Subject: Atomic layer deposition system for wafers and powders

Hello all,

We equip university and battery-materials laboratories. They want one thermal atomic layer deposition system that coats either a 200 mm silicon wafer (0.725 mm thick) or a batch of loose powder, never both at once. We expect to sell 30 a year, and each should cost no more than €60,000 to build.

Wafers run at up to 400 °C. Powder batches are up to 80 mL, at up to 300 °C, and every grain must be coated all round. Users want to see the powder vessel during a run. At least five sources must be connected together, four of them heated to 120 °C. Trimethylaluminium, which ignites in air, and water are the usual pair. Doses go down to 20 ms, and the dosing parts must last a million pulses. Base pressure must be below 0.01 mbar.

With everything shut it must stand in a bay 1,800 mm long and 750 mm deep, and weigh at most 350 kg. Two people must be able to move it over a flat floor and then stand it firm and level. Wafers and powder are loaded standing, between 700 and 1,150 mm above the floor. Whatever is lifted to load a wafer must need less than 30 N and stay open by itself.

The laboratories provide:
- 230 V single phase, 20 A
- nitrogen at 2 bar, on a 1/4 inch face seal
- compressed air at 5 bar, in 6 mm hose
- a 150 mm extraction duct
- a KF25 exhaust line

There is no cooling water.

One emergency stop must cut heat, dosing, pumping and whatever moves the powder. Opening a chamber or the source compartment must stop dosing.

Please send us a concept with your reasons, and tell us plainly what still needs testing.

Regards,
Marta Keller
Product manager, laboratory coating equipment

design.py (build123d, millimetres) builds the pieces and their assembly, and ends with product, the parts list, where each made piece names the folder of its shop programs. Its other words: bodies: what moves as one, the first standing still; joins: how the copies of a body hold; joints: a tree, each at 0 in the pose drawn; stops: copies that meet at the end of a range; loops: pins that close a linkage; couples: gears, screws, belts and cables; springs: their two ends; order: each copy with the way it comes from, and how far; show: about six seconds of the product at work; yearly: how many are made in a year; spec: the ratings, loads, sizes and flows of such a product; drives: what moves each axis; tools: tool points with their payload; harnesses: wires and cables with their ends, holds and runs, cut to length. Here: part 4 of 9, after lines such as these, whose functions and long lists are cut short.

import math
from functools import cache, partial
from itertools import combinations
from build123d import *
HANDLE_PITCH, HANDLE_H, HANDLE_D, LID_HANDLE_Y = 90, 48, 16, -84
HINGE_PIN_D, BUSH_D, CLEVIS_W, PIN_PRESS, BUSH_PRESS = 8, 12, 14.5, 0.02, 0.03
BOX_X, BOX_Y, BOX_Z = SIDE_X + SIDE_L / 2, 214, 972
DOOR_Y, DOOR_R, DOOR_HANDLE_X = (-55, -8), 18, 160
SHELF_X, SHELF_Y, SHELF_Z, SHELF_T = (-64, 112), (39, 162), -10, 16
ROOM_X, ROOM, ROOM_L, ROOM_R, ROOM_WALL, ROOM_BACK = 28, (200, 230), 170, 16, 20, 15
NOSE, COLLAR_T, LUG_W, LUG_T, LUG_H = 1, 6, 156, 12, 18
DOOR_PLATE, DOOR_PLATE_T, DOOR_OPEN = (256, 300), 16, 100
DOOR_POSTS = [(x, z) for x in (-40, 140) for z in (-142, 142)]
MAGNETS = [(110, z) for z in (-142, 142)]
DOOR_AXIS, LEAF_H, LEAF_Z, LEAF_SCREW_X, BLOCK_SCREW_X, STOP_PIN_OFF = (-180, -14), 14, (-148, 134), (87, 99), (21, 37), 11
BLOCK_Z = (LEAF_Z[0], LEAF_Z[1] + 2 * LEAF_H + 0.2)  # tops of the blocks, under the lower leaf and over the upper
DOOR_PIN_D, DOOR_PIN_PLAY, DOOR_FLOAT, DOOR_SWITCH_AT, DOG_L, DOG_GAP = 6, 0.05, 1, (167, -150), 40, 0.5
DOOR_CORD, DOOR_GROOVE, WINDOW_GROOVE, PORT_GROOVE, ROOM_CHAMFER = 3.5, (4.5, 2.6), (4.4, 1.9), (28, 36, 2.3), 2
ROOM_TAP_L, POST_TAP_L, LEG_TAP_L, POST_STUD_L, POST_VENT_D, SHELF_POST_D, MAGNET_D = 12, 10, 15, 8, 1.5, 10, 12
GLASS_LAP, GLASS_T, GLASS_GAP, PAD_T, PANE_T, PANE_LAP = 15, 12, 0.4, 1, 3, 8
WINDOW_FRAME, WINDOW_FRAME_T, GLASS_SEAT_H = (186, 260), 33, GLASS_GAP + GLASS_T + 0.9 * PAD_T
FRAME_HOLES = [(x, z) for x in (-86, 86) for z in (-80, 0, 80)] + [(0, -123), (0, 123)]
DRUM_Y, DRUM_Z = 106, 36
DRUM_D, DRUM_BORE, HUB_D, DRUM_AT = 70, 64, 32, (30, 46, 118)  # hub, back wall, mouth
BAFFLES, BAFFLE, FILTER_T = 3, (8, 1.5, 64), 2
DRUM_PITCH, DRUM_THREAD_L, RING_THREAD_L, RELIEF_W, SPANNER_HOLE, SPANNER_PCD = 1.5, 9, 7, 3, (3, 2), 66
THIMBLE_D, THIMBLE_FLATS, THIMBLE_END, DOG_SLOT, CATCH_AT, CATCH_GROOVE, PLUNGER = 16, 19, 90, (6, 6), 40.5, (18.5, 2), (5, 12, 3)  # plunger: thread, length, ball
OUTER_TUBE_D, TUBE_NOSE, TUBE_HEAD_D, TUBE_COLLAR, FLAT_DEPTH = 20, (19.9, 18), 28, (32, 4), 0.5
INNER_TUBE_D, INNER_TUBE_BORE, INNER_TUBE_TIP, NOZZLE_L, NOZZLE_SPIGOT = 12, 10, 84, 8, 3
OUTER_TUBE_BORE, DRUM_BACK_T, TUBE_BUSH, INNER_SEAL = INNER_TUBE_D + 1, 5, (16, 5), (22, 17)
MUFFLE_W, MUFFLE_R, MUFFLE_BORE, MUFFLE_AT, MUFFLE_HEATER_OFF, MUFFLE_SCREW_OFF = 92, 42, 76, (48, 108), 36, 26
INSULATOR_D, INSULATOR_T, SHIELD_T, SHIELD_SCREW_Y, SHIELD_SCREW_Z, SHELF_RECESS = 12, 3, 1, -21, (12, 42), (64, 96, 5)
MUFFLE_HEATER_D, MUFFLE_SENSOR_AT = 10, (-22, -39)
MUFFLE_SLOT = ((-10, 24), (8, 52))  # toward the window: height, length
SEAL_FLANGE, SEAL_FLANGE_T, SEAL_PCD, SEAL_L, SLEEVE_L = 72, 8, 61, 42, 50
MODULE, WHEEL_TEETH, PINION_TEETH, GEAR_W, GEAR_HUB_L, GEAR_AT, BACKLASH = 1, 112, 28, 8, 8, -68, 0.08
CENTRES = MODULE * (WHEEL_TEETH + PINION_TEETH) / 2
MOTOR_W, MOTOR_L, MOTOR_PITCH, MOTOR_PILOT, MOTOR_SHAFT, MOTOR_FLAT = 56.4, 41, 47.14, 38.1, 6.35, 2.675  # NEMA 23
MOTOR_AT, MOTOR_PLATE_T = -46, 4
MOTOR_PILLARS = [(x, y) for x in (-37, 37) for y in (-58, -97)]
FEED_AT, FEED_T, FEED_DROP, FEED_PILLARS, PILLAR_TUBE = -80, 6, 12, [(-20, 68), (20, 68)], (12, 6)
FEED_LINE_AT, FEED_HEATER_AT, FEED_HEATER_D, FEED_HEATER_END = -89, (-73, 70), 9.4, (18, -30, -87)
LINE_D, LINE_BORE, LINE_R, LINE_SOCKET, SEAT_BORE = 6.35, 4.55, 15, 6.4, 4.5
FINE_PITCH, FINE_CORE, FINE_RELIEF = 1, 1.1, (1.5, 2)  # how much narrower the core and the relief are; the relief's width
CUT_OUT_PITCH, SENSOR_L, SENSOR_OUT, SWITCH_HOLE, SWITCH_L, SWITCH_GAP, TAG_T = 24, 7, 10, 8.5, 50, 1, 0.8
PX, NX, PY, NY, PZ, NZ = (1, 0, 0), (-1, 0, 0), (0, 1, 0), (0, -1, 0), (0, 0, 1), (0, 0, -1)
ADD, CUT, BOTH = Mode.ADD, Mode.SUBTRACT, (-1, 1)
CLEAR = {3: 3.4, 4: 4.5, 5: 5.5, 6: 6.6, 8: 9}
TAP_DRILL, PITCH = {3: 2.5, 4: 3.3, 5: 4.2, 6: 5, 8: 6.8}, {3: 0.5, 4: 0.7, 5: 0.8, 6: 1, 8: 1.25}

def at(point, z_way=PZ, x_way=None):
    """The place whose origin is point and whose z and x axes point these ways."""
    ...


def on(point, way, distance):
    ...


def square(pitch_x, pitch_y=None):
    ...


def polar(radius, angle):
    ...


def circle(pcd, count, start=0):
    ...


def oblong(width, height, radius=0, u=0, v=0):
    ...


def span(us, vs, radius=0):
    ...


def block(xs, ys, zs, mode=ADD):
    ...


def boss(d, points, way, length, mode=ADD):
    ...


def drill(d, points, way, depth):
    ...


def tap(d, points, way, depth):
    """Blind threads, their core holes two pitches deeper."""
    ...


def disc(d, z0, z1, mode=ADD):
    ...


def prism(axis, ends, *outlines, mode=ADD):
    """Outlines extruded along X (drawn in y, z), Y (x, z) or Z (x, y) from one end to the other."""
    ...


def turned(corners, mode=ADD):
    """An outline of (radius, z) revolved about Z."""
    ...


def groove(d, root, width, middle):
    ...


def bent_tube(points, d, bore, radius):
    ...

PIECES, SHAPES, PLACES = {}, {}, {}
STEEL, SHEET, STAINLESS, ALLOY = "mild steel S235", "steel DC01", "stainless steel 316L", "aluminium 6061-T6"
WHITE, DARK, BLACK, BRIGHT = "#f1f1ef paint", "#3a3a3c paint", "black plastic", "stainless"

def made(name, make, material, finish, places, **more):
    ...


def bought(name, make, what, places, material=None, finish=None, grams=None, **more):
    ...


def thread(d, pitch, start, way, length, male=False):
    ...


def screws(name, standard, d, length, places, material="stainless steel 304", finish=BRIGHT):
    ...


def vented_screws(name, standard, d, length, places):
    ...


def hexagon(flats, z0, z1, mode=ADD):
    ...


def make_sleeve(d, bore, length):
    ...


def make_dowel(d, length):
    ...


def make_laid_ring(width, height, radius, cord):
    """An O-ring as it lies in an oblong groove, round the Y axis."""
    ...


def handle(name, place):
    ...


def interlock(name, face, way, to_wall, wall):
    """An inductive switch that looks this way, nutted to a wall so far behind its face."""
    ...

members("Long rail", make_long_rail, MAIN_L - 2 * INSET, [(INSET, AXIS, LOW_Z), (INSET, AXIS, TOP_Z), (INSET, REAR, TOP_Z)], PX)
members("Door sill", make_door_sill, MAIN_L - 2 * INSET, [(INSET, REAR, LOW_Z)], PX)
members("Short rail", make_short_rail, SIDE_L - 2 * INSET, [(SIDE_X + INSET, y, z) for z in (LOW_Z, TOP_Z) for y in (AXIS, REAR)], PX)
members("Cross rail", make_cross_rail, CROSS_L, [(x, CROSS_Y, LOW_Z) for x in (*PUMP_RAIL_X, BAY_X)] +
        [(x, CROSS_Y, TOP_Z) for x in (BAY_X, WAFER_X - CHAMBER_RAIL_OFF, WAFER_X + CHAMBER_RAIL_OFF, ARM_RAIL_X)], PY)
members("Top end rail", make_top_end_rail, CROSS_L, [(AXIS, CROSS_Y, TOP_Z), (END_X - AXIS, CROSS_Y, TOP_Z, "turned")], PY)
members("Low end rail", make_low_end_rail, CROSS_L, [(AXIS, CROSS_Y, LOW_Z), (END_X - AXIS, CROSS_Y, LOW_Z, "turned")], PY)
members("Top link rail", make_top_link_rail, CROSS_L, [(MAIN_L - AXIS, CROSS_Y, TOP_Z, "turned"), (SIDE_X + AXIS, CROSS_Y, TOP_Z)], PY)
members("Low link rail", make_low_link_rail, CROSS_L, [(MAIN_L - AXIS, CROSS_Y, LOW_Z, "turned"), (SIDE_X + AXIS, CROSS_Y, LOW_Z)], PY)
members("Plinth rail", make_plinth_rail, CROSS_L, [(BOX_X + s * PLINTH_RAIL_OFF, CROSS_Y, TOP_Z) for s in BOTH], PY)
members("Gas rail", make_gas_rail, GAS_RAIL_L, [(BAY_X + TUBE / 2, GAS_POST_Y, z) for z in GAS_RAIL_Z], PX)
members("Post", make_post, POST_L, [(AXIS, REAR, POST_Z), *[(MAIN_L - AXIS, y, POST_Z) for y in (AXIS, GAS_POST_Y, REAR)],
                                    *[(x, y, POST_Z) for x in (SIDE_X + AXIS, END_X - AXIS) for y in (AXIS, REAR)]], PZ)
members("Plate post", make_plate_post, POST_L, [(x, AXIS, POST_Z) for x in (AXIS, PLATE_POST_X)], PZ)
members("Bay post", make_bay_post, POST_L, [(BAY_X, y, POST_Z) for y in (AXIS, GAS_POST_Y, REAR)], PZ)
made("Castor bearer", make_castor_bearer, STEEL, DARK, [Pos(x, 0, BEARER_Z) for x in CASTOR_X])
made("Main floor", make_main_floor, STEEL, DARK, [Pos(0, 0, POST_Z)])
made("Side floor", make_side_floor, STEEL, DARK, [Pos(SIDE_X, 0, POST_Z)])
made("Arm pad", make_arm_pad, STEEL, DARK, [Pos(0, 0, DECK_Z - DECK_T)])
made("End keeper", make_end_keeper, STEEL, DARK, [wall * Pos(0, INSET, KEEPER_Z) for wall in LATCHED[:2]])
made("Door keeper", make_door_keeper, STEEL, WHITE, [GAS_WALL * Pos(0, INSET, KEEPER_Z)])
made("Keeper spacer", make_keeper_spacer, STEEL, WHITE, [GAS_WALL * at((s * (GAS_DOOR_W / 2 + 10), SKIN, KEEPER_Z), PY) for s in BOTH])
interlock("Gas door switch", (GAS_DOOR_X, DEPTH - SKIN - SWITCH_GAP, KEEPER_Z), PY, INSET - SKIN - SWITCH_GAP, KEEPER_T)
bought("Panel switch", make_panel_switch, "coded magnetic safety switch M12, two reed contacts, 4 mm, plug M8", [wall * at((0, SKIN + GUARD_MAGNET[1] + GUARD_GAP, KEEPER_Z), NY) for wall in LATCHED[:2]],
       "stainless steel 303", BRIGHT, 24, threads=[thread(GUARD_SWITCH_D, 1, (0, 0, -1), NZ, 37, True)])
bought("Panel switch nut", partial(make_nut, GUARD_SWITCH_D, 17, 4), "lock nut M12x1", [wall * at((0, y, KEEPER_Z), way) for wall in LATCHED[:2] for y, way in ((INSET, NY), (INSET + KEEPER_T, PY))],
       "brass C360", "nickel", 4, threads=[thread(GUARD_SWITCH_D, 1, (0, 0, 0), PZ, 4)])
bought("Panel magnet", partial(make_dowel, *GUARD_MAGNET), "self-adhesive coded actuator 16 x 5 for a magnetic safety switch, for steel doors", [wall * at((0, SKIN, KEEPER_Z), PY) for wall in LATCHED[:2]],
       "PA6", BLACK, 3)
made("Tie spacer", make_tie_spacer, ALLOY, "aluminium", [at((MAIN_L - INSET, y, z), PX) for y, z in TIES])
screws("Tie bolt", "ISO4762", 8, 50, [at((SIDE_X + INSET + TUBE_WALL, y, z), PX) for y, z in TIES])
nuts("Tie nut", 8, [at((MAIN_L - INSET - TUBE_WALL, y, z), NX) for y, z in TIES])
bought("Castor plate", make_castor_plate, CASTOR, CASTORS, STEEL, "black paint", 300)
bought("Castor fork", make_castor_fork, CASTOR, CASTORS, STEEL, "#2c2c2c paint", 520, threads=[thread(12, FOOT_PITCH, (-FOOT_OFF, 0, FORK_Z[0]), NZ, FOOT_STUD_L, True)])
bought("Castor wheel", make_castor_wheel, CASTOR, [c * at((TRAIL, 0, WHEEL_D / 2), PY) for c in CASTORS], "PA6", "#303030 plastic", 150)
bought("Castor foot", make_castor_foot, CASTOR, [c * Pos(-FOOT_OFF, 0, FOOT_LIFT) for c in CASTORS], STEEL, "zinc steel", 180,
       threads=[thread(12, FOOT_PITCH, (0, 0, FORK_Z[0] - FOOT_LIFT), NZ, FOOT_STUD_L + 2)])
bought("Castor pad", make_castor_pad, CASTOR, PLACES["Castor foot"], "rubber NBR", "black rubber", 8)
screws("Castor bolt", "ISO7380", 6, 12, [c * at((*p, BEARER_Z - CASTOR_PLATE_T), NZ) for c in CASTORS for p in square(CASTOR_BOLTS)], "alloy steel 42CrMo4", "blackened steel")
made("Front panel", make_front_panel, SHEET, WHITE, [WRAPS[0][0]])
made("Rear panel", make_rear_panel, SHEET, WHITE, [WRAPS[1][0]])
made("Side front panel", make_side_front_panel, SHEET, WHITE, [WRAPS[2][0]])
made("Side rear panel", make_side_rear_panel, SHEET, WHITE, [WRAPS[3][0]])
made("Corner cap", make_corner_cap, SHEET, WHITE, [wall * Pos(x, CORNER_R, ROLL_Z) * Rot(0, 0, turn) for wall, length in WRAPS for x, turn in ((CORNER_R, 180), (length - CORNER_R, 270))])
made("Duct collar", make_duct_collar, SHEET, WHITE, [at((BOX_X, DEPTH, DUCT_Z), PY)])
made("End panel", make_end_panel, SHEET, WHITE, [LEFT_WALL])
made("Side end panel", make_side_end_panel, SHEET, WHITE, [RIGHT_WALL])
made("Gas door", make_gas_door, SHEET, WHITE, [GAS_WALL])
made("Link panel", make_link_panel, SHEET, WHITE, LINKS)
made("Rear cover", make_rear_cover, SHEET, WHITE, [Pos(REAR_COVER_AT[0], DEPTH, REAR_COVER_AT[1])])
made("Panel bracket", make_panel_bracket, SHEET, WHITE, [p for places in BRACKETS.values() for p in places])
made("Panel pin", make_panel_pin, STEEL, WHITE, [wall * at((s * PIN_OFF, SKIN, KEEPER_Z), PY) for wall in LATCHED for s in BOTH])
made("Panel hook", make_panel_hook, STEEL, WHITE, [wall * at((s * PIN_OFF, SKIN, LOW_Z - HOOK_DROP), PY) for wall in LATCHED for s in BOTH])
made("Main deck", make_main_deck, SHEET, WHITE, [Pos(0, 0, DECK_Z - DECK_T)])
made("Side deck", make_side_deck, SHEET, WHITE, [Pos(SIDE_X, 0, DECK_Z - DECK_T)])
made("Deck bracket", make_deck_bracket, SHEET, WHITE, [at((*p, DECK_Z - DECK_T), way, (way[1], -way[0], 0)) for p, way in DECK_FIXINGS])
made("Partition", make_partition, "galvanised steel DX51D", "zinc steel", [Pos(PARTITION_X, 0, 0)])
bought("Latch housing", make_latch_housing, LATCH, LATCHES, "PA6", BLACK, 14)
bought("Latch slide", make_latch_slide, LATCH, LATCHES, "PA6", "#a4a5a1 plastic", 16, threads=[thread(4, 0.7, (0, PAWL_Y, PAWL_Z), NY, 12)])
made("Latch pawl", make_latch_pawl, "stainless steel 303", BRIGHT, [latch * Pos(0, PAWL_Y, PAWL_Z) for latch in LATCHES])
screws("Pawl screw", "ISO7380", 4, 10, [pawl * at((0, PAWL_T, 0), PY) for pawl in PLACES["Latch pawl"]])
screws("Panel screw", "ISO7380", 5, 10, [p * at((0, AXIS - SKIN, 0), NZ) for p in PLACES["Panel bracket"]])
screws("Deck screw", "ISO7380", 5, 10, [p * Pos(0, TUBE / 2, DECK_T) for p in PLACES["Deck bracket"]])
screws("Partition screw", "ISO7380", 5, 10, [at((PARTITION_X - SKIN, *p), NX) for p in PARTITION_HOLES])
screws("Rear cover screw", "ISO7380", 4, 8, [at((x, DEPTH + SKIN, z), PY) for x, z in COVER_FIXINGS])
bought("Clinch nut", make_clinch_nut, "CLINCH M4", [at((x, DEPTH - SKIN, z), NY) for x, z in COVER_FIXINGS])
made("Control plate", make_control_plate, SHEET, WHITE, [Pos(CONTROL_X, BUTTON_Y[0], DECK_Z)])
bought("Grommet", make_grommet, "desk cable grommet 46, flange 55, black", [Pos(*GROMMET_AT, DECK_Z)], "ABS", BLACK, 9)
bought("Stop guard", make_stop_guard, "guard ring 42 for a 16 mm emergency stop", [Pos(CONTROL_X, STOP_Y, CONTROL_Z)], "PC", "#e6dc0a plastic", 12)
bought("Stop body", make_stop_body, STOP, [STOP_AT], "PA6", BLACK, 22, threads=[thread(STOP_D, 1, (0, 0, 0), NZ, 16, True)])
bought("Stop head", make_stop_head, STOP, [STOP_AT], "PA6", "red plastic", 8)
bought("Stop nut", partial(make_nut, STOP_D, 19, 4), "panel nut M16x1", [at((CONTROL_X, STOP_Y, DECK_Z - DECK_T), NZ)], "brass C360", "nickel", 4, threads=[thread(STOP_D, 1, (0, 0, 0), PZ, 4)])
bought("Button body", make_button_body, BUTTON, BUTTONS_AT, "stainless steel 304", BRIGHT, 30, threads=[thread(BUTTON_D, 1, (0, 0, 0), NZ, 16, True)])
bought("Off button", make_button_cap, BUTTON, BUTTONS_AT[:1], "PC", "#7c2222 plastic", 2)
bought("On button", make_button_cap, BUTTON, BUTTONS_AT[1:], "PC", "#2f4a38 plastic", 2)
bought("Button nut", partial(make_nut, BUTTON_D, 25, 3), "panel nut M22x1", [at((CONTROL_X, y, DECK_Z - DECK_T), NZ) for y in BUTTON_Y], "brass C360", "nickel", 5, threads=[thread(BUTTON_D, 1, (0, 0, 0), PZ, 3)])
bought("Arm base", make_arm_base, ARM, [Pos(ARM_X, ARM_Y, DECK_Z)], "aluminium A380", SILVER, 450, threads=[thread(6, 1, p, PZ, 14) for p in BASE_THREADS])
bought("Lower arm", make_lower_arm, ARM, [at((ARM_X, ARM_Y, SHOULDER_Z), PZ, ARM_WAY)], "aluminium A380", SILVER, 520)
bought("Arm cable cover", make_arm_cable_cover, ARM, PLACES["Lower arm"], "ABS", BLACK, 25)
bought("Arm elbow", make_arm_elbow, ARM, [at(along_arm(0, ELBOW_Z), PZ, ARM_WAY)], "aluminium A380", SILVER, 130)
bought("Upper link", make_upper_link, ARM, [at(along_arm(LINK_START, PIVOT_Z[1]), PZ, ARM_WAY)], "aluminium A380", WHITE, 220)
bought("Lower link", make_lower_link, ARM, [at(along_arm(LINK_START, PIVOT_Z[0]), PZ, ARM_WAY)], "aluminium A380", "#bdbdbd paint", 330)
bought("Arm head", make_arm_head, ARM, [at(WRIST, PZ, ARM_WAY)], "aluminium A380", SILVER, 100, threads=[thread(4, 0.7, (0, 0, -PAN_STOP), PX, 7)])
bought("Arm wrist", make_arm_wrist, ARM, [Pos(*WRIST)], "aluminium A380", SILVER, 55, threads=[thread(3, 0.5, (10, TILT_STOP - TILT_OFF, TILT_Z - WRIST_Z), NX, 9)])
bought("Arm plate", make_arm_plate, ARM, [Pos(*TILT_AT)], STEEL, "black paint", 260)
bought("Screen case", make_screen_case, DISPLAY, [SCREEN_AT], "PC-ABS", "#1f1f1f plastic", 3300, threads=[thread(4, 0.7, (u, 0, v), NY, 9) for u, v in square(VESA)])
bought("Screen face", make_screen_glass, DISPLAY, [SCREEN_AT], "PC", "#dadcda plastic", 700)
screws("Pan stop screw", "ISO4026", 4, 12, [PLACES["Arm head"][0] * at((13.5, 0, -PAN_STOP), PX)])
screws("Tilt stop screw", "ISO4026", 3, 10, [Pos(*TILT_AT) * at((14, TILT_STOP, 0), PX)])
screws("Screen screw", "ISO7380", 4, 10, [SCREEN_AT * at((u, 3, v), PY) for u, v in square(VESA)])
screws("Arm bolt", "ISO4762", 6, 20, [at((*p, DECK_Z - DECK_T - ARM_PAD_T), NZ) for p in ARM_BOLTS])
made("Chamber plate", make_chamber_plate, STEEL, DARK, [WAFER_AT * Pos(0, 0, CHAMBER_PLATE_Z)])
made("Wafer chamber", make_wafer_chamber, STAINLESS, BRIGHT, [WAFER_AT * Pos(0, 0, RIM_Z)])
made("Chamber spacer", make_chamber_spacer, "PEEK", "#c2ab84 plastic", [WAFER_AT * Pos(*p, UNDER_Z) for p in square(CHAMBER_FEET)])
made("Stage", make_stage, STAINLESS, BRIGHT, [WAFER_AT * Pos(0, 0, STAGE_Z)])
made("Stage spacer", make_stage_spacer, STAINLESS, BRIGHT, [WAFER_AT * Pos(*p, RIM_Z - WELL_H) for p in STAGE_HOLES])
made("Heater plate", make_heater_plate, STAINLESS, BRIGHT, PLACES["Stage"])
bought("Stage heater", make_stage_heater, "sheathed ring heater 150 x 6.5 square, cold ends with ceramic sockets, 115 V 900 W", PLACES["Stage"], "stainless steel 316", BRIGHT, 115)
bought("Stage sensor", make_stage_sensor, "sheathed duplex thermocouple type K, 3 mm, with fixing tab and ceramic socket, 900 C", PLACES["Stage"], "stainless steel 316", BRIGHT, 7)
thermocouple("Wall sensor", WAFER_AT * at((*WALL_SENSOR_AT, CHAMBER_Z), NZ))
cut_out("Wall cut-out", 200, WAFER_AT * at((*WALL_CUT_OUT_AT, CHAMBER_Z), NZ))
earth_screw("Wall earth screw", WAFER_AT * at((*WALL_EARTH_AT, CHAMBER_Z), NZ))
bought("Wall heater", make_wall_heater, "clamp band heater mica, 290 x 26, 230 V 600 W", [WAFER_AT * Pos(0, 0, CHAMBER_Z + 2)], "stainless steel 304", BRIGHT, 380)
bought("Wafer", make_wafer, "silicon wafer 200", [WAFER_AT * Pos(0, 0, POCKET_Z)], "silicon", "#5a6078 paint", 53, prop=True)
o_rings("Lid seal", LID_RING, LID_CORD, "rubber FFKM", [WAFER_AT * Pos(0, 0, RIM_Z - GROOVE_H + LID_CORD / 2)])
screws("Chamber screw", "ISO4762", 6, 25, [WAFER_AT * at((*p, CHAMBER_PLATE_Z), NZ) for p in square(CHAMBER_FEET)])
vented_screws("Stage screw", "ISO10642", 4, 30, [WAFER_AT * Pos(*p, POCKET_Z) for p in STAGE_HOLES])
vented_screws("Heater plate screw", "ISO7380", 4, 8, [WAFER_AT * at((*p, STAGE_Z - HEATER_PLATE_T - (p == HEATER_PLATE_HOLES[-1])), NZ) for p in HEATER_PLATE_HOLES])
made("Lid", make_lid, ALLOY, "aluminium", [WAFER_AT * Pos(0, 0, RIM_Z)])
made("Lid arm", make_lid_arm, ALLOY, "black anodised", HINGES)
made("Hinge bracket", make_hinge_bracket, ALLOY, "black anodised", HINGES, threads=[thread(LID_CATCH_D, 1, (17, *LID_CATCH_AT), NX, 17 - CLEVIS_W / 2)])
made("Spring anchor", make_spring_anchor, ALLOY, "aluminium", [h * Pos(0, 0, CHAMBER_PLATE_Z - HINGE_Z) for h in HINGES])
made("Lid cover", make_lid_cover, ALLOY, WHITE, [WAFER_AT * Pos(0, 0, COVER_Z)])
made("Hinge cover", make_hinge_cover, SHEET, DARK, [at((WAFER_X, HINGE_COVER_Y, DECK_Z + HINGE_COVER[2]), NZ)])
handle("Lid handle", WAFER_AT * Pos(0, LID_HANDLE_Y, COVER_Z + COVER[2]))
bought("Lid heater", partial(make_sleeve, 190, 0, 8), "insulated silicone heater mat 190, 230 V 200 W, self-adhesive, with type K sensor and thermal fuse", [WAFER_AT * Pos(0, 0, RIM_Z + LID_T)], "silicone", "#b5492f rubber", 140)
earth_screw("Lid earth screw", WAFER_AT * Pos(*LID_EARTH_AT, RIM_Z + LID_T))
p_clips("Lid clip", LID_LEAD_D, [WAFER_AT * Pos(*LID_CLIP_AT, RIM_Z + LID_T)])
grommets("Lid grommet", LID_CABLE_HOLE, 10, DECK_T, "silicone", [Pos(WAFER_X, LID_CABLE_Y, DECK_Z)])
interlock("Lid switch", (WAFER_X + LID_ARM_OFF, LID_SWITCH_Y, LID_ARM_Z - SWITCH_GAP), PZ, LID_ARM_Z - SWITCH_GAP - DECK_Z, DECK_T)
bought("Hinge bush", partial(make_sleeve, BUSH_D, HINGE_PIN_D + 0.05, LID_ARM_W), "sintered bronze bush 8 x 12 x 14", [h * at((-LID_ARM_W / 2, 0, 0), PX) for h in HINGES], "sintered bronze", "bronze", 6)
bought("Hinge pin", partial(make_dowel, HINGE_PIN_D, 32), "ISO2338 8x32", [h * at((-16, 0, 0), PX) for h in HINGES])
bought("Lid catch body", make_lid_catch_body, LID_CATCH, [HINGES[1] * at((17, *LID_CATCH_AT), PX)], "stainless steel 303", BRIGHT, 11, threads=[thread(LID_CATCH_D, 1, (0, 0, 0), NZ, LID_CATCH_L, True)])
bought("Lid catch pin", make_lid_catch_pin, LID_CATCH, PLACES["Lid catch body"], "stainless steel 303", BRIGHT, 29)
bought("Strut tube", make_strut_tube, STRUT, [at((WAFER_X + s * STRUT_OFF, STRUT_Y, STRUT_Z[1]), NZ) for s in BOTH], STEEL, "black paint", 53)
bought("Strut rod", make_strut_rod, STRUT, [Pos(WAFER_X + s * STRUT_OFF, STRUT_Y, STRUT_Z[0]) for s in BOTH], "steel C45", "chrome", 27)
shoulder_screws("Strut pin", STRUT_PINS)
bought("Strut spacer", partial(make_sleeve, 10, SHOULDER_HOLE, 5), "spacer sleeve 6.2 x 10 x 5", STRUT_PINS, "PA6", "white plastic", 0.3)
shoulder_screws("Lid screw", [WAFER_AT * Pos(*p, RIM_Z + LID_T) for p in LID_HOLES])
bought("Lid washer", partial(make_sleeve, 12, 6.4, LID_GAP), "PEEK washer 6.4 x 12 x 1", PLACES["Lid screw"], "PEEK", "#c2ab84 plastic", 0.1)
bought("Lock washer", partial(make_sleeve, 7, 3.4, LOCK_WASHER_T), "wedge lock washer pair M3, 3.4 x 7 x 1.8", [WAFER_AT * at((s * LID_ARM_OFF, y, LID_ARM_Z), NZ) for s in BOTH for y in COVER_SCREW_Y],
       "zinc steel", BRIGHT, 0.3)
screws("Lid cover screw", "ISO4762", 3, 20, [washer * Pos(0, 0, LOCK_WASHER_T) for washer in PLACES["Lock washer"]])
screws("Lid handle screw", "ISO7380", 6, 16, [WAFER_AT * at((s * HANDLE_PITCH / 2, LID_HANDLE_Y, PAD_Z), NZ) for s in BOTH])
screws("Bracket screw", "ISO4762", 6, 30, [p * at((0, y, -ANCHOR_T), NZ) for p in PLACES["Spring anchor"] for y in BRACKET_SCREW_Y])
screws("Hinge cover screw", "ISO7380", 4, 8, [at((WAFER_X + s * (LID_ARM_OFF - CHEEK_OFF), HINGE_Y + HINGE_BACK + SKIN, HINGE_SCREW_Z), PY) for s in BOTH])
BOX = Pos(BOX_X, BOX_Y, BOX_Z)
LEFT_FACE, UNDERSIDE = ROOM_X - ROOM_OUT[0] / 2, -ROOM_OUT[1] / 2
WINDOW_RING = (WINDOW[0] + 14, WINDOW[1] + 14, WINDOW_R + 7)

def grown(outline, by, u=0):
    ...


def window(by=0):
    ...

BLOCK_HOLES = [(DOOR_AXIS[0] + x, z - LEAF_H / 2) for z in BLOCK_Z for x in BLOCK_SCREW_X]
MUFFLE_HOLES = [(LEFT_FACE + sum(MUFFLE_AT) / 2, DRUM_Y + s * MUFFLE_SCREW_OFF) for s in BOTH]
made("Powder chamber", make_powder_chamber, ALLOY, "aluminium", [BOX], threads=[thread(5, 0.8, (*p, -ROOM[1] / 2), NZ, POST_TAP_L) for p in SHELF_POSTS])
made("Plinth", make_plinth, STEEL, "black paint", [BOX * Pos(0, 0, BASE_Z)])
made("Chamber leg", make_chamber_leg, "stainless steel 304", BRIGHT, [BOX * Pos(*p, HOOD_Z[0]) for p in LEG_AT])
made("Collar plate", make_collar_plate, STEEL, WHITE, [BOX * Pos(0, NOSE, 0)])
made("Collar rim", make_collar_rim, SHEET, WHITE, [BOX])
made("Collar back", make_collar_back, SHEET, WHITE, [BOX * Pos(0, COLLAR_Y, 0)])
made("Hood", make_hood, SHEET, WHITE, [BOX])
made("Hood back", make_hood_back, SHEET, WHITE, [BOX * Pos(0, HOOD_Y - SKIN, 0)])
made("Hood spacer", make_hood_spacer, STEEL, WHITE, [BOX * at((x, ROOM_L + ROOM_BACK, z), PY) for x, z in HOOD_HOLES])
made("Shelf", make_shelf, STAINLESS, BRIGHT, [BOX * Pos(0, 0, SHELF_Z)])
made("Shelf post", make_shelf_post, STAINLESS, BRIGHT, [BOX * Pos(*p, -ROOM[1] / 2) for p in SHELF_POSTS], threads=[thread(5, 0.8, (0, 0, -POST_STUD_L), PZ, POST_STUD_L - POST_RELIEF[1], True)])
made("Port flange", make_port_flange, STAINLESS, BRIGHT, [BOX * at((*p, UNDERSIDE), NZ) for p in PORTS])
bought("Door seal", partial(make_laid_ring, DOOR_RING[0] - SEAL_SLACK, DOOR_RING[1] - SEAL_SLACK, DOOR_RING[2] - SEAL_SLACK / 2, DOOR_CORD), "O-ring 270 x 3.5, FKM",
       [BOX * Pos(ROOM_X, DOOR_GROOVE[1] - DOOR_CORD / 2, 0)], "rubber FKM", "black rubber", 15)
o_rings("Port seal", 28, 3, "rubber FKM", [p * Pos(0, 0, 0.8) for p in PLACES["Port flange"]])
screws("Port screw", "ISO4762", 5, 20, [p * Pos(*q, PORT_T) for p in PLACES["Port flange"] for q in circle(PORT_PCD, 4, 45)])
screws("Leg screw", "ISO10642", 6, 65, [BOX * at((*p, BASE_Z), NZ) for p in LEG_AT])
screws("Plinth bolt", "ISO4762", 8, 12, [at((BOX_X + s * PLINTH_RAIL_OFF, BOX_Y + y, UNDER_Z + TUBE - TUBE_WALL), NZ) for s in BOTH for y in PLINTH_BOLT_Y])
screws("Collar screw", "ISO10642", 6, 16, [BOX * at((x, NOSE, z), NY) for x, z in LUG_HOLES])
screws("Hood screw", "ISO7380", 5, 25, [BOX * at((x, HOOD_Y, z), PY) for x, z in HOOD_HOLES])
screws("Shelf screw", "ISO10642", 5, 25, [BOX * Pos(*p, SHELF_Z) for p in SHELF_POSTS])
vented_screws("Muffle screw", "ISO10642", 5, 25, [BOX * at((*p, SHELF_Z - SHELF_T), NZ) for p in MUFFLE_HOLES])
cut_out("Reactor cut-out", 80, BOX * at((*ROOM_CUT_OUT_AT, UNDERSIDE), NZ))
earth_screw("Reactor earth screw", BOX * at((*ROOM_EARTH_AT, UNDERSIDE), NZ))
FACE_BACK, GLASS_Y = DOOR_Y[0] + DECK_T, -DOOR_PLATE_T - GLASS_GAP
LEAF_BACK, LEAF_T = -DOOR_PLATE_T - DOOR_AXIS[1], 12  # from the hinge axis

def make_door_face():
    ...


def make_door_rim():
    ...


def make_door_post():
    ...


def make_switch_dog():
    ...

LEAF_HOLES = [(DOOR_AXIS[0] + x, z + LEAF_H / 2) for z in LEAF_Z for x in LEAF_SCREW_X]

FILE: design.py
def make_door_plate():
    front, groove = -DOOR_PLATE_T, (-DOOR_PLATE_T, WINDOW_GROOVE[1] - DOOR_PLATE_T)
    with BuildPart() as plate:
        prism("Y", (front, 0), oblong(*DOOR_PLATE, 4, ROOM_X))
        prism("Y", groove, grown(WINDOW_RING, WINDOW_GROOVE[0] / 2), mode=CUT)
        prism("Y", groove, grown(WINDOW_RING, -WINDOW_GROOVE[0] / 2))
        prism("Y", (front, 0), window(), mode=CUT)
        tap(4, [(x, front, z) for x, z in FRAME_HOLES], PY, 10)
        tap(5, [(x, front, z) for x, z in LEAF_HOLES], PY, 10)
        drill(CLEAR[5], [(x, 0, z) for x, z in DOOR_POSTS], NY, DOOR_PLATE_T)
        drill(10, [(x, 0, z) for x, z in DOOR_POSTS], NY, 6)
        drill(MAGNET_D + 0.1, [(x, 0, z) for x, z in MAGNETS], NY, 5.2)
    return plate.part


def make_window_glass():
    with BuildPart() as glass:
        prism("Z", (0, GLASS_T), window(GLASS_LAP))
    return glass.part


def make_window_pad():
    with BuildPart() as pad:
        prism("Z", (0, PAD_T), window(GLASS_LAP))
        prism("Z", (0, PAD_T), window(2), mode=CUT)
    return pad.part


def make_window_frame():
    with BuildPart() as frame:
        prism("Z", (0, WINDOW_FRAME_T), oblong(*WINDOW_FRAME, 30))
        prism("Z", (0, GLASS_SEAT_H), window(GLASS_LAP + 0.25), mode=CUT)
        prism("Z", (0, WINDOW_FRAME_T), window(), mode=CUT)
        drill(CLEAR[4], [(*p, 0) for p in FRAME_HOLES], PZ, WINDOW_FRAME_T)
        drill(8, [(*p, WINDOW_FRAME_T) for p in FRAME_HOLES], NZ, 6)
    return frame.part


def make_guard_pane():
    with BuildPart() as pane:
        prism("Z", (0, PANE_T), window(PANE_LAP))
    return pane.part


def make_hinge_block():
    seat = NOSE - DOOR_AXIS[1]
    with BuildPart() as leaf:
        prism("Z", (-LEAF_H, 0), [(-6, -6, 5.5), (44, -6, 2), (44, seat), (14, seat), (14, 6, 3.5), (-6, 6, 5.5)])
        drill(DOOR_PIN_D - PIN_PRESS, [(0, 0, 0), (STOP_PIN_OFF, 0, 0)], NZ, LEAF_H)
        tap(5, [(x, seat, -LEAF_H / 2) for x in BLOCK_SCREW_X], NY, 12)
    return leaf.part

def make_hinge_leaf():
    """Its eye is slotted, so the door lies flat on the unsqueezed seal; the vacuum then draws it in as drawn."""
    radial, side = polar(1, DOOR_OPEN), polar(1, DOOR_OPEN + 90)
    heel = [on(on((0, 0), radial, r), side, s) for r, s in ((6, DOOR_PIN_D / 2), (13.5, DOOR_PIN_D / 2), (12, 8))]  # meets the stop pin when the door is open
    front = LEAF_BACK - LEAF_T
    with BuildPart() as leaf:
        prism("Z", (0, LEAF_H), [(-6, front, 5), (LEAF_SCREW_X[1] + 7, front, 2), (LEAF_SCREW_X[1] + 7, LEAF_BACK), (60, LEAF_BACK), (54, -4, 8), (6.5, -4, 3), (6.5, 7, 5), (*heel[0], 3), *heel[1:], (-6, 1, 8)])
        with BuildSketch():
            with Locations((0, DOOR_FLOAT / 2)):
                SlotCenterToCenter(DOOR_FLOAT, DOOR_PIN_D + DOOR_PIN_PLAY, rotation=90)
        extrude(amount=LEAF_H, mode=CUT)
        drill(CLEAR[5], [(x, front, LEAF_H / 2) for x in LEAF_SCREW_X], PY, LEAF_T)
    return leaf.part


DOOR_HINGES = [BOX * Pos(*DOOR_AXIS, z) for z in LEAF_Z]
DOOR_PINS = [BOX * at((*DOOR_AXIS, BLOCK_Z[0] - LEAF_H), PZ), BOX * at((*DOOR_AXIS, BLOCK_Z[1]), NZ)]
made("Door face", make_door_face, SHEET, WHITE, [BOX * Pos(0, DOOR_Y[0], 0)])
made("Door rim", make_door_rim, SHEET, WHITE, [BOX])
made("Door post", make_door_post, STEEL, WHITE, [BOX * at((x, -DOOR_PLATE_T, z), NY) for x, z in DOOR_POSTS])
made("Switch dog", make_switch_dog, STEEL, WHITE, [BOX * at((DOOR_SWITCH_AT[0], FACE_BACK, DOOR_SWITCH_AT[1]), PY)])
interlock("Door switch", (BOX_X + DOOR_SWITCH_AT[0], BOX_Y + FACE_BACK + DOG_L + DOG_GAP, BOX_Z + DOOR_SWITCH_AT[1]), NY, NOSE - FACE_BACK - DOG_L - DOG_GAP, COLLAR_T)
made("Door plate", make_door_plate, ALLOY, "aluminium", [BOX])
made("Window glass", make_window_glass, "borosilicate glass 3.3", "clear", [BOX * at((0, GLASS_Y, 0), NY)])
made("Window pad", make_window_pad, "silicone", "black rubber", [BOX * at((0, GLASS_Y - GLASS_T, 0), NY)])
made("Window frame", make_window_frame, ALLOY, "#6c6c6c anodised", [BOX * at((0, -DOOR_PLATE_T, 0), NY)])
made("Guard pane", make_guard_pane, "soda-lime glass", "clear", [BOX * at((0, FACE_BACK + PANE_T, 0), NY)])
made("Hinge block", make_hinge_block, "stainless steel 304", BRIGHT, [BOX * Pos(*DOOR_AXIS, z) for z in BLOCK_Z])
made("Hinge leaf", make_hinge_leaf, "bronze CuAl10", "bronze", DOOR_HINGES)
handle("Door handle", BOX * at((DOOR_HANDLE_X, DOOR_Y[0], 0), NY, PZ))
for pin_name, pin_l, pin_off in (("Door pin", 26, 0), ("Door stop pin", 22, STOP_PIN_OFF)):
    bought(pin_name, partial(make_dowel, DOOR_PIN_D, pin_l), f"hardened dowel pin 6 m6 x {pin_l}, ISO 8734, C1", [pin * Pos(pin_off, 0, 0) for pin in DOOR_PINS], "stainless steel 420", BRIGHT, round(0.22 * pin_l, 1))
bought("Door magnet", partial(make_sleeve, MAGNET_D, 0, 6), "MAGNET 12x6", [BOX * at((x, -5.2, z), PY) for x, z in MAGNETS])
bought("Window seal", partial(make_laid_ring, *WINDOW_RING, 3), "O-ring 202 x 3, FKM", [BOX * Pos(0, GLASS_Y + 0.8, 0)], "rubber FKM", "black rubber", 8)
screws("Window screw", "ISO4762", 4, 35, [PLACES["Window frame"][0] * Pos(*p, WINDOW_FRAME_T - 6) for p in FRAME_HOLES])
screws("Door post screw", "ISO4762", 5, 20, [BOX * at((x, -6, z), PY) for x, z in DOOR_POSTS])
screws("Door handle screw", "ISO7380", 6, 12, [BOX * at((DOOR_HANDLE_X, FACE_BACK, s * HANDLE_PITCH / 2), PY) for s in BOTH])
screws("Leaf screw", "ISO4762", 5, 20, [BOX * at((x, -DOOR_PLATE_T - LEAF_T, z), NY) for x, z in LEAF_HOLES])
screws("Block screw", "ISO4762", 5, 16, [BOX * at((x, NOSE + COLLAR_T, z), PY) for x, z in BLOCK_HOLES])


# ================================================================ drum and drive
# The gas comes through the open feed line, and passes two woven screens. With 20 sccm of carrier they and the lines hold the manifold at 4.5 Torr,
# below the 11 Torr of trimethylaluminium and the 18 of water; a source with less is dosed with the carrier shut.
DRUM_POINT = (BOX_X + LEFT_FACE, BOX_Y + DRUM_Y, BOX_Z + DRUM_Z)
SPINDLE = at(DRUM_POINT, PX, PY)  # z along the drum, y up
MOTOR = SPINDLE * Pos(0, -CENTRES, 0)
ROTOR = MOTOR * Rot(0, 0, 180 / PINION_TEETH)
GEAR_SCREW, SLEEVE_SCREW, DOG_AT = GEAR_AT + GEAR_HUB_L / 2, -(SEAL_L + SLEEVE_L + 1) / 2, DRUM_AT[0] + DOG_SLOT[1] / 2
WHEEL_HUB, PINION_HUB, HEAD_END = 40, 18, GEAR_AT + GEAR_HUB_L + GEAR_W
TUBE_END, DRUM_RELIEF_D, RING_RELIEF_D, FLAT_W = GEAR_AT - TUBE_COLLAR[1], DRUM_D - 2.2, DRUM_D + 0.4, 6
TUBE_FLATS = [(z, s, d / 2 - FLAT_DEPTH) for z, s, d in ((GEAR_SCREW, 1, TUBE_HEAD_D), (SLEEVE_SCREW, 1, OUTER_TUBE_D), (DOG_AT, -1, OUTER_TUBE_D))]  # place, side, radius


def make_drum():
    """It is pushed onto the outer tube by hand: a slot in its hub takes the dog, and the ball plunger drops into the tube's groove."""
    (hub, wall, mouth), seat, neck = DRUM_AT, OUTER_TUBE_D / 2, THIMBLE_D / 2
    with BuildPart() as drum:
        turned([(seat + 1.5, hub), (HUB_D / 2 - 0.5, hub), (HUB_D / 2, hub + 0.5), (HUB_D / 2, wall, 1), (DRUM_D / 2 - 1, wall), (DRUM_D / 2, wall + 1), (DRUM_D / 2, mouth - 1), (DRUM_D / 2 - 1, mouth),
                (DRUM_BORE / 2, mouth), (DRUM_BORE / 2, wall + DRUM_BACK_T, 1), (neck, wall + DRUM_BACK_T), (neck, wall), (seat, wall), (seat, hub + 3)])
        turned(span((DRUM_RELIEF_D / 2, DRUM_D / 2), (mouth - DRUM_THREAD_L - RELIEF_W, mouth - DRUM_THREAD_L)), CUT)  # relief behind the thread M70 x 1.5
        block((-HUB_D, HUB_D), (-DOG_SLOT[0] / 2, DOG_SLOT[0] / 2), (hub, hub + DOG_SLOT[1]), CUT)
        drill(PLUNGER[0], [(0, 0, CATCH_AT)], NX, HUB_D)
    return drum.part


def make_screen_thimble():
    """It shuts the drum's neck against the powder, on the machine and off it. Its cage; the mesh is left out"""
    length = THIMBLE_END - DRUM_AT[1]
    with BuildPart() as thimble:
        disc(THIMBLE_D, 0, length)
        hexagon(THIMBLE_FLATS, DRUM_BACK_T, DRUM_BACK_T + 3)
        turned([(0, 0), (OUTER_TUBE_BORE / 2 + 0.5, 0), (OUTER_TUBE_BORE / 2, 1), (OUTER_TUBE_BORE / 2, length - 1), (0, length - 1)], CUT)
        with PolarLocations(0, 2, angular_range=180):
            block((-THIMBLE_D, THIMBLE_D), (-4, 4), (DRUM_BACK_T + 4, length - 2), CUT)
    return thimble.part


def make_ball_plunger():
    """Its ball, on the origin, is drawn as it lies on the edges of the groove."""
    d, length, ball = PLUNGER
    with BuildPart() as plunger:
        disc(d, -0.9, length - 0.9)
        Sphere(ball / 2)
        hexagon(d / 2, length - 3.5, length, CUT)
    return plunger.part


def make_baffle():
    with BuildPart() as baffle:
        block((0, BAFFLE[0]), (-BAFFLE[1] / 2, BAFFLE[1] / 2), (0, BAFFLE[2]))
    return baffle.part


def make_filter_ring():
    """Silvered, so that its dry thread doesn't gall; a pin spanner turns it."""
    r, mouth, top = DRUM_D / 2, FILTER_T - RELIEF_W - RING_THREAD_L, FILTER_T + 3
    with BuildPart() as ring:
        turned([(r, mouth), (r + 2, mouth), (r + 3, mouth + 1), (r + 3, top - 1), (r + 2, top), (29, top), (29, FILTER_T), (r, FILTER_T)])
        disc(RING_RELIEF_D, FILTER_T - RELIEF_W, FILTER_T, CUT)
        drill(SPANNER_HOLE[0], [(*p, top) for p in circle(SPANNER_PCD, 2)], NZ, SPANNER_HOLE[1])
    return ring.part


def make_outer_tube():
    """Hard chrome keeps the drum's hub from galling on its nose."""
    r, head, collar, nose = OUTER_TUBE_D / 2 - 0.015, TUBE_HEAD_D / 2 - 0.015, TUBE_COLLAR[0] / 2, TUBE_NOSE[0] / 2
    bore, seat, tip = OUTER_TUBE_BORE / 2, (INNER_SEAL[0] - PIN_PRESS) / 2, DRUM_AT[1]
    with BuildPart() as tube:
        turned([(seat + 0.3, TUBE_END), (collar, TUBE_END), (collar, GEAR_AT), (head, GEAR_AT), (head, HEAD_END), (r, HEAD_END), (r, tip - TUBE_NOSE[1] - 1), (nose, tip - TUBE_NOSE[1]),
                (nose, tip - 2), (nose - 1, tip), (bore, tip), (bore, TUBE_END + INNER_SEAL[1]), (seat, TUBE_END + INNER_SEAL[1]), (seat, TUBE_END + 1)])
        disc(TUBE_BUSH[0] - BUSH_PRESS, tip - TUBE_BUSH[1], tip, CUT)
        groove(OUTER_TUBE_D, *CATCH_GROOVE, CATCH_AT)
        for z, s, flat in TUBE_FLATS:
            block((s * flat, s * TUBE_HEAD_D), (-5, 5), (z - FLAT_W / 2, z + FLAT_W / 2), CUT)
        drill(3, [(0, 0, DOG_AT)], NX, OUTER_TUBE_D)
    return tube.part


def make_inner_tube():
    """Room air stands in it, round the heated feed line, and keeps the line's heat from the seals."""
    return make_sleeve(INNER_TUBE_D, INNER_TUBE_BORE, INNER_TUBE_TIP - NOZZLE_L - FEED_AT)


def make_nozzle():
    """Welded to the inner tube and to the end of the feed line. Its cone leads the drum on."""
    bore, spigot = LINE_SOCKET / 2, INNER_TUBE_BORE / 2 - 0.03
    with BuildPart() as nozzle:
        turned([(bore, -NOZZLE_SPIGOT), (spigot, -NOZZLE_SPIGOT), (spigot, 0), (INNER_TUBE_D / 2 - 0.1, 0), (INNER_TUBE_D / 2 - 0.1, 2), (bore + 0.5, NOZZLE_L), (bore, NOZZLE_L)])
    return nozzle.part


def make_feed_heater():
    """A close coil of sheathed heating cable; its cold end leaves the inner tube over the line's bend."""
    (x, y, z), top = FEED_HEATER_END, (FEED_HEATER_D + LINE_D) / 4
    with BuildPart() as heater:
        turned(span((LINE_D / 2, FEED_HEATER_D / 2), FEED_HEATER_AT))
        bent_tube([(0, top, FEED_HEATER_AT[0] + 1), (0, top, z), (x, top, z), (x, y + 10, z)], 1.2, 0, 5)
        boss(6, [FEED_HEATER_END], PY, 20)
    return heater.part


def make_feed_block():
    x, y = FEED_PILLARS[1]
    with BuildPart() as feed:
        prism("Z", (0, FEED_T), [(-12, -FEED_DROP, 6), (12, -FEED_DROP, 6), (12, 30, 10), (x + 8, y - 8, 6), (x + 8, y + 8, 6), (-x - 8, y + 8, 6), (-x - 8, y - 8, 6), (-12, 30, 10)])
        disc(INNER_TUBE_D + 0.05, 0, FEED_T, CUT)
        drill(CLEAR[5], [(*p, 0) for p in FEED_PILLARS], PZ, FEED_T)
    return feed.part


def make_feed_pillar():
    return make_sleeve(*PILLAR_TUBE, -FEED_AT - FEED_T)


def make_muffle():
    """It is shrunk onto its heaters: in vacuum no heat would cross a gap."""
    w, length = MUFFLE_W / 2, MUFFLE_AT[1] - MUFFLE_AT[0]
    with BuildPart() as muffle:
        prism("Z", (0, length), [(-w, -w), (w, -w), (w, w, MUFFLE_R), (-w, w, MUFFLE_R)])
        disc(MUFFLE_BORE, 0, length, CUT)
        prism("X", (-MUFFLE_W, 0), span(*MUFFLE_SLOT, 4), mode=CUT)  # shows the drum
        drill(MUFFLE_HEATER_D, [(s * MUFFLE_HEATER_OFF, -MUFFLE_HEATER_OFF, 0) for s in BOTH], PZ, length)
        tap(5, [(s * MUFFLE_SCREW_OFF, -w, length / 2) for s in BOTH], PY, 11)
        tap(4, [(*MUFFLE_SENSOR_AT, 0)], PZ, SENSOR_L + 1.5)
        for s in BOTH:
            tap(4, [(s * w, SHIELD_SCREW_Y, z) for z in SHIELD_SCREW_Z], (-s, 0, 0), 7)
    return muffle.part


def make_insulator():
    return make_sleeve(INSULATOR_D, CLEAR[5], INSULATOR_T)


def make_heat_shield():
    """Bright sheet that halves what the muffle radiates to the chamber's walls."""
    def outline(gap):
        w, r = MUFFLE_W / 2 + gap, MUFFLE_R + gap
        return [(w, SHIELD_SCREW_Y - 12), (w, w, r), (-w, w, r), (-w, SHIELD_SCREW_Y - 12)]
    with BuildPart() as shield:
        prism("Z", (0, MUFFLE_AT[1] - MUFFLE_AT[0]), outline(INSULATOR_T + SHIELD_T) + outline(INSULATOR_T)[::-1])
        prism("X", (-MUFFLE_W, 0), span(*MUFFLE_SLOT, 4), mode=CUT)
        drill(CLEAR[4], [(-MUFFLE_W, SHIELD_SCREW_Y, z) for z in SHIELD_SCREW_Z], PX, 2 * MUFFLE_W)
    return shield.part


def spur_gear(teeth, bore, hub):
    """Involute teeth of 20 degrees beyond a hub with one set screw."""
    pitch = MODULE * teeth / 2
    base, root, tip = pitch * math.cos(math.radians(20)), pitch - 1.25 * MODULE, pitch + MODULE
    involute = lambda r: math.tan(math.acos(base / r)) - math.acos(base / r)
    half = lambda r: math.degrees((math.pi * MODULE / 2 - BACKLASH) / (2 * pitch) + involute(pitch) - involute(max(r, base)))
    flank = (max(root, base), pitch, tip)
    with BuildLine() as tooth:
        for s in BOTH:
            ThreePointArc(*[polar(r, s * half(r)) for r in flank])
            if base > root:
                Line(polar(root, s * half(root)), polar(base, s * half(base)))
        Line(polar(tip, -half(tip)), polar(tip, half(tip)))
        Line(polar(root, half(root)), polar(root, 360 / teeth - half(root)))
    rim = Wire([edge.rotate(Axis.Z, 360 * k / teeth) for k in range(teeth) for edge in tooth.edges()])
    with BuildPart() as gear:
        extrude(Pos(0, 0, GEAR_HUB_L) * Face(rim), GEAR_W, dir=PZ)
        disc(hub, 0, GEAR_HUB_L)
        turned([(0, 0), (bore / 2 + 0.5, 0), (bore / 2, 0.5), (bore / 2, GEAR_HUB_L + GEAR_W - 0.5), (bore / 2 + 0.5, GEAR_HUB_L + GEAR_W), (0, GEAR_HUB_L + GEAR_W)], CUT)
        drill(4, [(0, 0, GEAR_HUB_L / 2)], PX, hub / 2)
    return gear.part


def make_drum_gear():
    return spur_gear(WHEEL_TEETH, TUBE_HEAD_D, WHEEL_HUB)


def make_pinion():
    return spur_gear(PINION_TEETH, MOTOR_SHAFT, PINION_HUB)


def make_motor_plate():
    with BuildPart() as plate:
        prism("Z", (-MOTOR_PLATE_T, 0), oblong(92, 72, 5))
        disc(MOTOR_PILOT + 0.2, -MOTOR_PLATE_T, 0, CUT)  # NEMA 23
        drill(4, [(*p, 0) for p in square(MOTOR_PITCH)], NZ, MOTOR_PLATE_T)
        drill(CLEAR[5], [(x, y + CENTRES, 0) for x, y in MOTOR_PILLARS], NZ, MOTOR_PLATE_T)
    return plate.part


def make_motor_pillar():
    return make_sleeve(10, CLEAR[5], -MOTOR_AT)

def make_motor_case():
    with BuildPart() as case:
        prism("Z", (0, MOTOR_L), oblong(MOTOR_W, MOTOR_W, 4))
        prism("Z", (5, MOTOR_L), *[oblong(20, 20, 4.5, *p) for p in square(MOTOR_W + 1)], mode=CUT)
        disc(MOTOR_PILOT, -1.6, 0)
        drill(5.1, [(*p, 0) for p in square(MOTOR_PITCH)], PZ, 5)
        disc(MOTOR_SHAFT + 0.1, -1.6, MOTOR_L - 4, CUT)
    return case.part


def make_motor_shaft():
    with BuildPart() as shaft:
        disc(MOTOR_SHAFT, -21, MOTOR_L - 4)
        block((MOTOR_FLAT, MOTOR_SHAFT), (-4, 4), (-21, -6), CUT)
    return shaft.part


def make_seal_housing():
    with BuildPart() as housing:
        turned([(14.05, 0), (17, 0), (17, -2.3), (21, -2.3), (21, 0), (SEAL_FLANGE / 2, 0), (SEAL_FLANGE / 2, -SEAL_FLANGE_T), (25, -SEAL_FLANGE_T), (25, -SEAL_L),
                (14.05, -SEAL_L), (14.05, 4 - SEAL_L), (16.05, 4 - SEAL_L), (16.05, -6), (14.05, -6)])
        drill(CLEAR[5], [(*p, 0) for p in circle(SEAL_PCD, 4, 45)], NZ, SEAL_FLANGE_T)
    return housing.part


def make_seal_sleeve():
    with BuildPart() as sleeve:
        turned([(OUTER_TUBE_D / 2, -1), (14, -1), (14, -6.05), (16, -6.05), (16, 4.05 - SEAL_L), (14, 4.05 - SEAL_L), (14, -SEAL_L - 1), (HUB_D / 2, -SEAL_L - 1), (HUB_D / 2, -SLEEVE_L), (OUTER_TUBE_D / 2, -SLEEVE_L)])
        drill(4, [(0, 0, SLEEVE_SCREW)], PX, HUB_D)
    return sleeve.part


def inner_seal_parting(gap):
    return [(7.5 + gap, 0), (7.5 + gap, 3 - gap), (9 + gap, 3 - gap), (9 + gap, INNER_SEAL[1] - 3 + gap), (7.5 + gap, INNER_SEAL[1] - 3 + gap)]


def make_inner_seal_case():
    d, length = INNER_SEAL
    with BuildPart() as case:
        turned([*inner_seal_parting(0.05), (7.55, length), (d / 2, length, 0.5), (d / 2, 0)])
    return case.part


def make_inner_seal_sleeve():
    end = INNER_SEAL[1] - 0.5
    with BuildPart() as sleeve:
        turned([*inner_seal_parting(0), (7.5, end), (INNER_TUBE_D / 2, end), (INNER_TUBE_D / 2, 0)])
    return sleeve.part


STEPPER = "hybrid stepper, frame 23, 41 long, flatted shaft 6.35, 0.55 N m, 24 V 2 A"
FERRO = "hollow shaft magnetic fluid rotary feedthrough, bore 20, flange 72, on two ball bearings"
INNER_FERRO = "magnetic fluid vacuum seal cartridge 12 x 22 x 17, for 2 bar, with its own sleeve, FKM rings inside and out"
BALL_R = TUBE_NOSE[0] / 2 + math.sqrt(PLUNGER[2] ** 2 - CATCH_GROOVE[1] ** 2) / 2
made("Drum", make_drum, STAINLESS, BRIGHT, [SPINDLE],
     threads=[thread(DRUM_D, DRUM_PITCH, (0, 0, DRUM_AT[2]), NZ, DRUM_THREAD_L, True), thread(THIMBLE_D, FINE_PITCH, (0, 0, DRUM_AT[1]), PZ, DRUM_BACK_T)])
made("Baffle", make_baffle, STAINLESS, BRIGHT, [SPINDLE * Rot(0, 0, 90 + 360 * k / BAFFLES) * Pos(DRUM_BORE / 2 - BAFFLE[0] - 0.01, 0, DRUM_AT[1] + DRUM_BACK_T + 1) for k in range(BAFFLES)])
made("Filter ring", make_filter_ring, STAINLESS, BRIGHT, [SPINDLE * Pos(0, 0, DRUM_AT[2])], threads=[thread(DRUM_D, DRUM_PITCH, (0, 0, FILTER_T - RELIEF_W), NZ, RING_THREAD_L)])
made("Outer tube", make_outer_tube, STAINLESS, BRIGHT, [SPINDLE])
made("Inner tube", make_inner_tube, STAINLESS, BRIGHT, [SPINDLE * Pos(0, 0, FEED_AT)])
made("Nozzle", make_nozzle, STAINLESS, BRIGHT, [SPINDLE * Pos(0, 0, INNER_TUBE_TIP - NOZZLE_L)])
made("Feed block", make_feed_block, STAINLESS, BRIGHT, [SPINDLE * Pos(0, 0, FEED_AT)])
made("Feed pillar", make_feed_pillar, "stainless steel 304", BRIGHT, [SPINDLE * Pos(*p, FEED_AT + FEED_T) for p in FEED_PILLARS])
made("Muffle", make_muffle, STAINLESS, BRIGHT, [SPINDLE * Pos(0, 0, MUFFLE_AT[0])])
SHIELD_SEATS = [PLACES["Muffle"][0] * at((s * MUFFLE_W / 2, SHIELD_SCREW_Y, z), (s, 0, 0)) for s in BOTH for z in SHIELD_SCREW_Z]
made("Heat shield", make_heat_shield, STAINLESS, BRIGHT, PLACES["Muffle"])
made("Insulator", make_insulator, "ceramic machinable", "white ceramic", [*[BOX * Pos(*p, SHELF_Z - INSULATOR_T) for p in MUFFLE_HOLES], *SHIELD_SEATS])
vented_screws("Shield screw", "ISO7380", 4, 10, [seat * Pos(0, 0, INSULATOR_T + SHIELD_T) for seat in SHIELD_SEATS])
made("Drum gear", make_drum_gear, "steel C45", "blackened steel", [SPINDLE * Pos(0, 0, GEAR_AT)])
made("Pinion", make_pinion, "steel C45", "blackened steel", [ROTOR * Pos(0, 0, GEAR_AT)])
made("Motor plate", make_motor_plate, "stainless steel 304", BRIGHT, [MOTOR * Pos(0, 0, MOTOR_AT)])
made("Motor pillar", make_motor_pillar, "stainless steel 304", BRIGHT, [SPINDLE * Pos(*p, MOTOR_AT) for p in MOTOR_PILLARS])
bought("Drum motor case", make_motor_case, STEPPER, PLACES["Motor plate"], "laminated steel", "black paint", 444)
bought("Drum motor shaft", make_motor_shaft, STEPPER, [ROTOR * Pos(0, 0, MOTOR_AT)], "stainless steel 303", BRIGHT, 14)
bought("Rotary seal housing", make_seal_housing, FERRO, [SPINDLE], "stainless steel 304", BRIGHT, 480)
bought("Rotary seal sleeve", make_seal_sleeve, FERRO, [SPINDLE], "stainless steel 420", BRIGHT, 170, threads=[thread(4, 0.7, (OUTER_TUBE_D / 2, 0, SLEEVE_SCREW), PX, 6)])
bought("Inner seal case", make_inner_seal_case, INNER_FERRO, [SPINDLE * Pos(0, 0, TUBE_END)], "stainless steel 304", BRIGHT, 19)
bought("Inner seal sleeve", make_inner_seal_sleeve, INNER_FERRO, PLACES["Inner seal case"], "stainless steel 420", BRIGHT, 14)
bought("Tube bush", partial(make_sleeve, TUBE_BUSH[0], INNER_TUBE_D + 0.1, TUBE_BUSH[1]), "carbon bush 12 x 16 x 5, dry-running grade for vacuum", [SPINDLE * Pos(0, 0, DRUM_AT[1] - TUBE_BUSH[1])],
       "graphite", "black paint", 0.8)  # steadies the inner tube, and keeps dust from the inner seal
bought("Drum filter", partial(make_sleeve, DRUM_D - 2, 0, FILTER_T), "316L screen disc 68 x 2, Dutch twill 5 micron sintered to an open backing mesh", PLACES["Filter ring"], "sintered stainless steel", BRIGHT, 28)
bought("Screen thimble", make_screen_thimble, "316L screw-in screen thimble M16x1, 44 long, Dutch twill 5 micron", [SPINDLE * Pos(0, 0, DRUM_AT[1])], STAINLESS, BRIGHT, 12,
       threads=[thread(THIMBLE_D, FINE_PITCH, (0, 0, 0), PZ, DRUM_BACK_T, True)])
bought("Ball plunger", make_ball_plunger, "vented spring plunger M5 x 12, ceramic ball 3, Inconel spring 15 N, 400 C", [SPINDLE * at((-BALL_R, 0, CATCH_AT), NX)], "stainless steel 316", BRIGHT, 1.4,
       threads=[thread(5, PITCH[5], (0, 0, -0.9), PZ, PLUNGER[1], True)])
vented_screws("Drum dog", "ISO4762", 3, 3, [SPINDLE * at((s * flat, 0, z), (s, 0, 0)) for z, s, flat in TUBE_FLATS[2:]])
bought("Feed heater", make_feed_heater, "mineral-insulated coil heater, bore 6.35 x 143, springs onto its tube, 230 V 30 W, with type K sensor", [SPINDLE], "stainless steel 316", BRIGHT, 28)
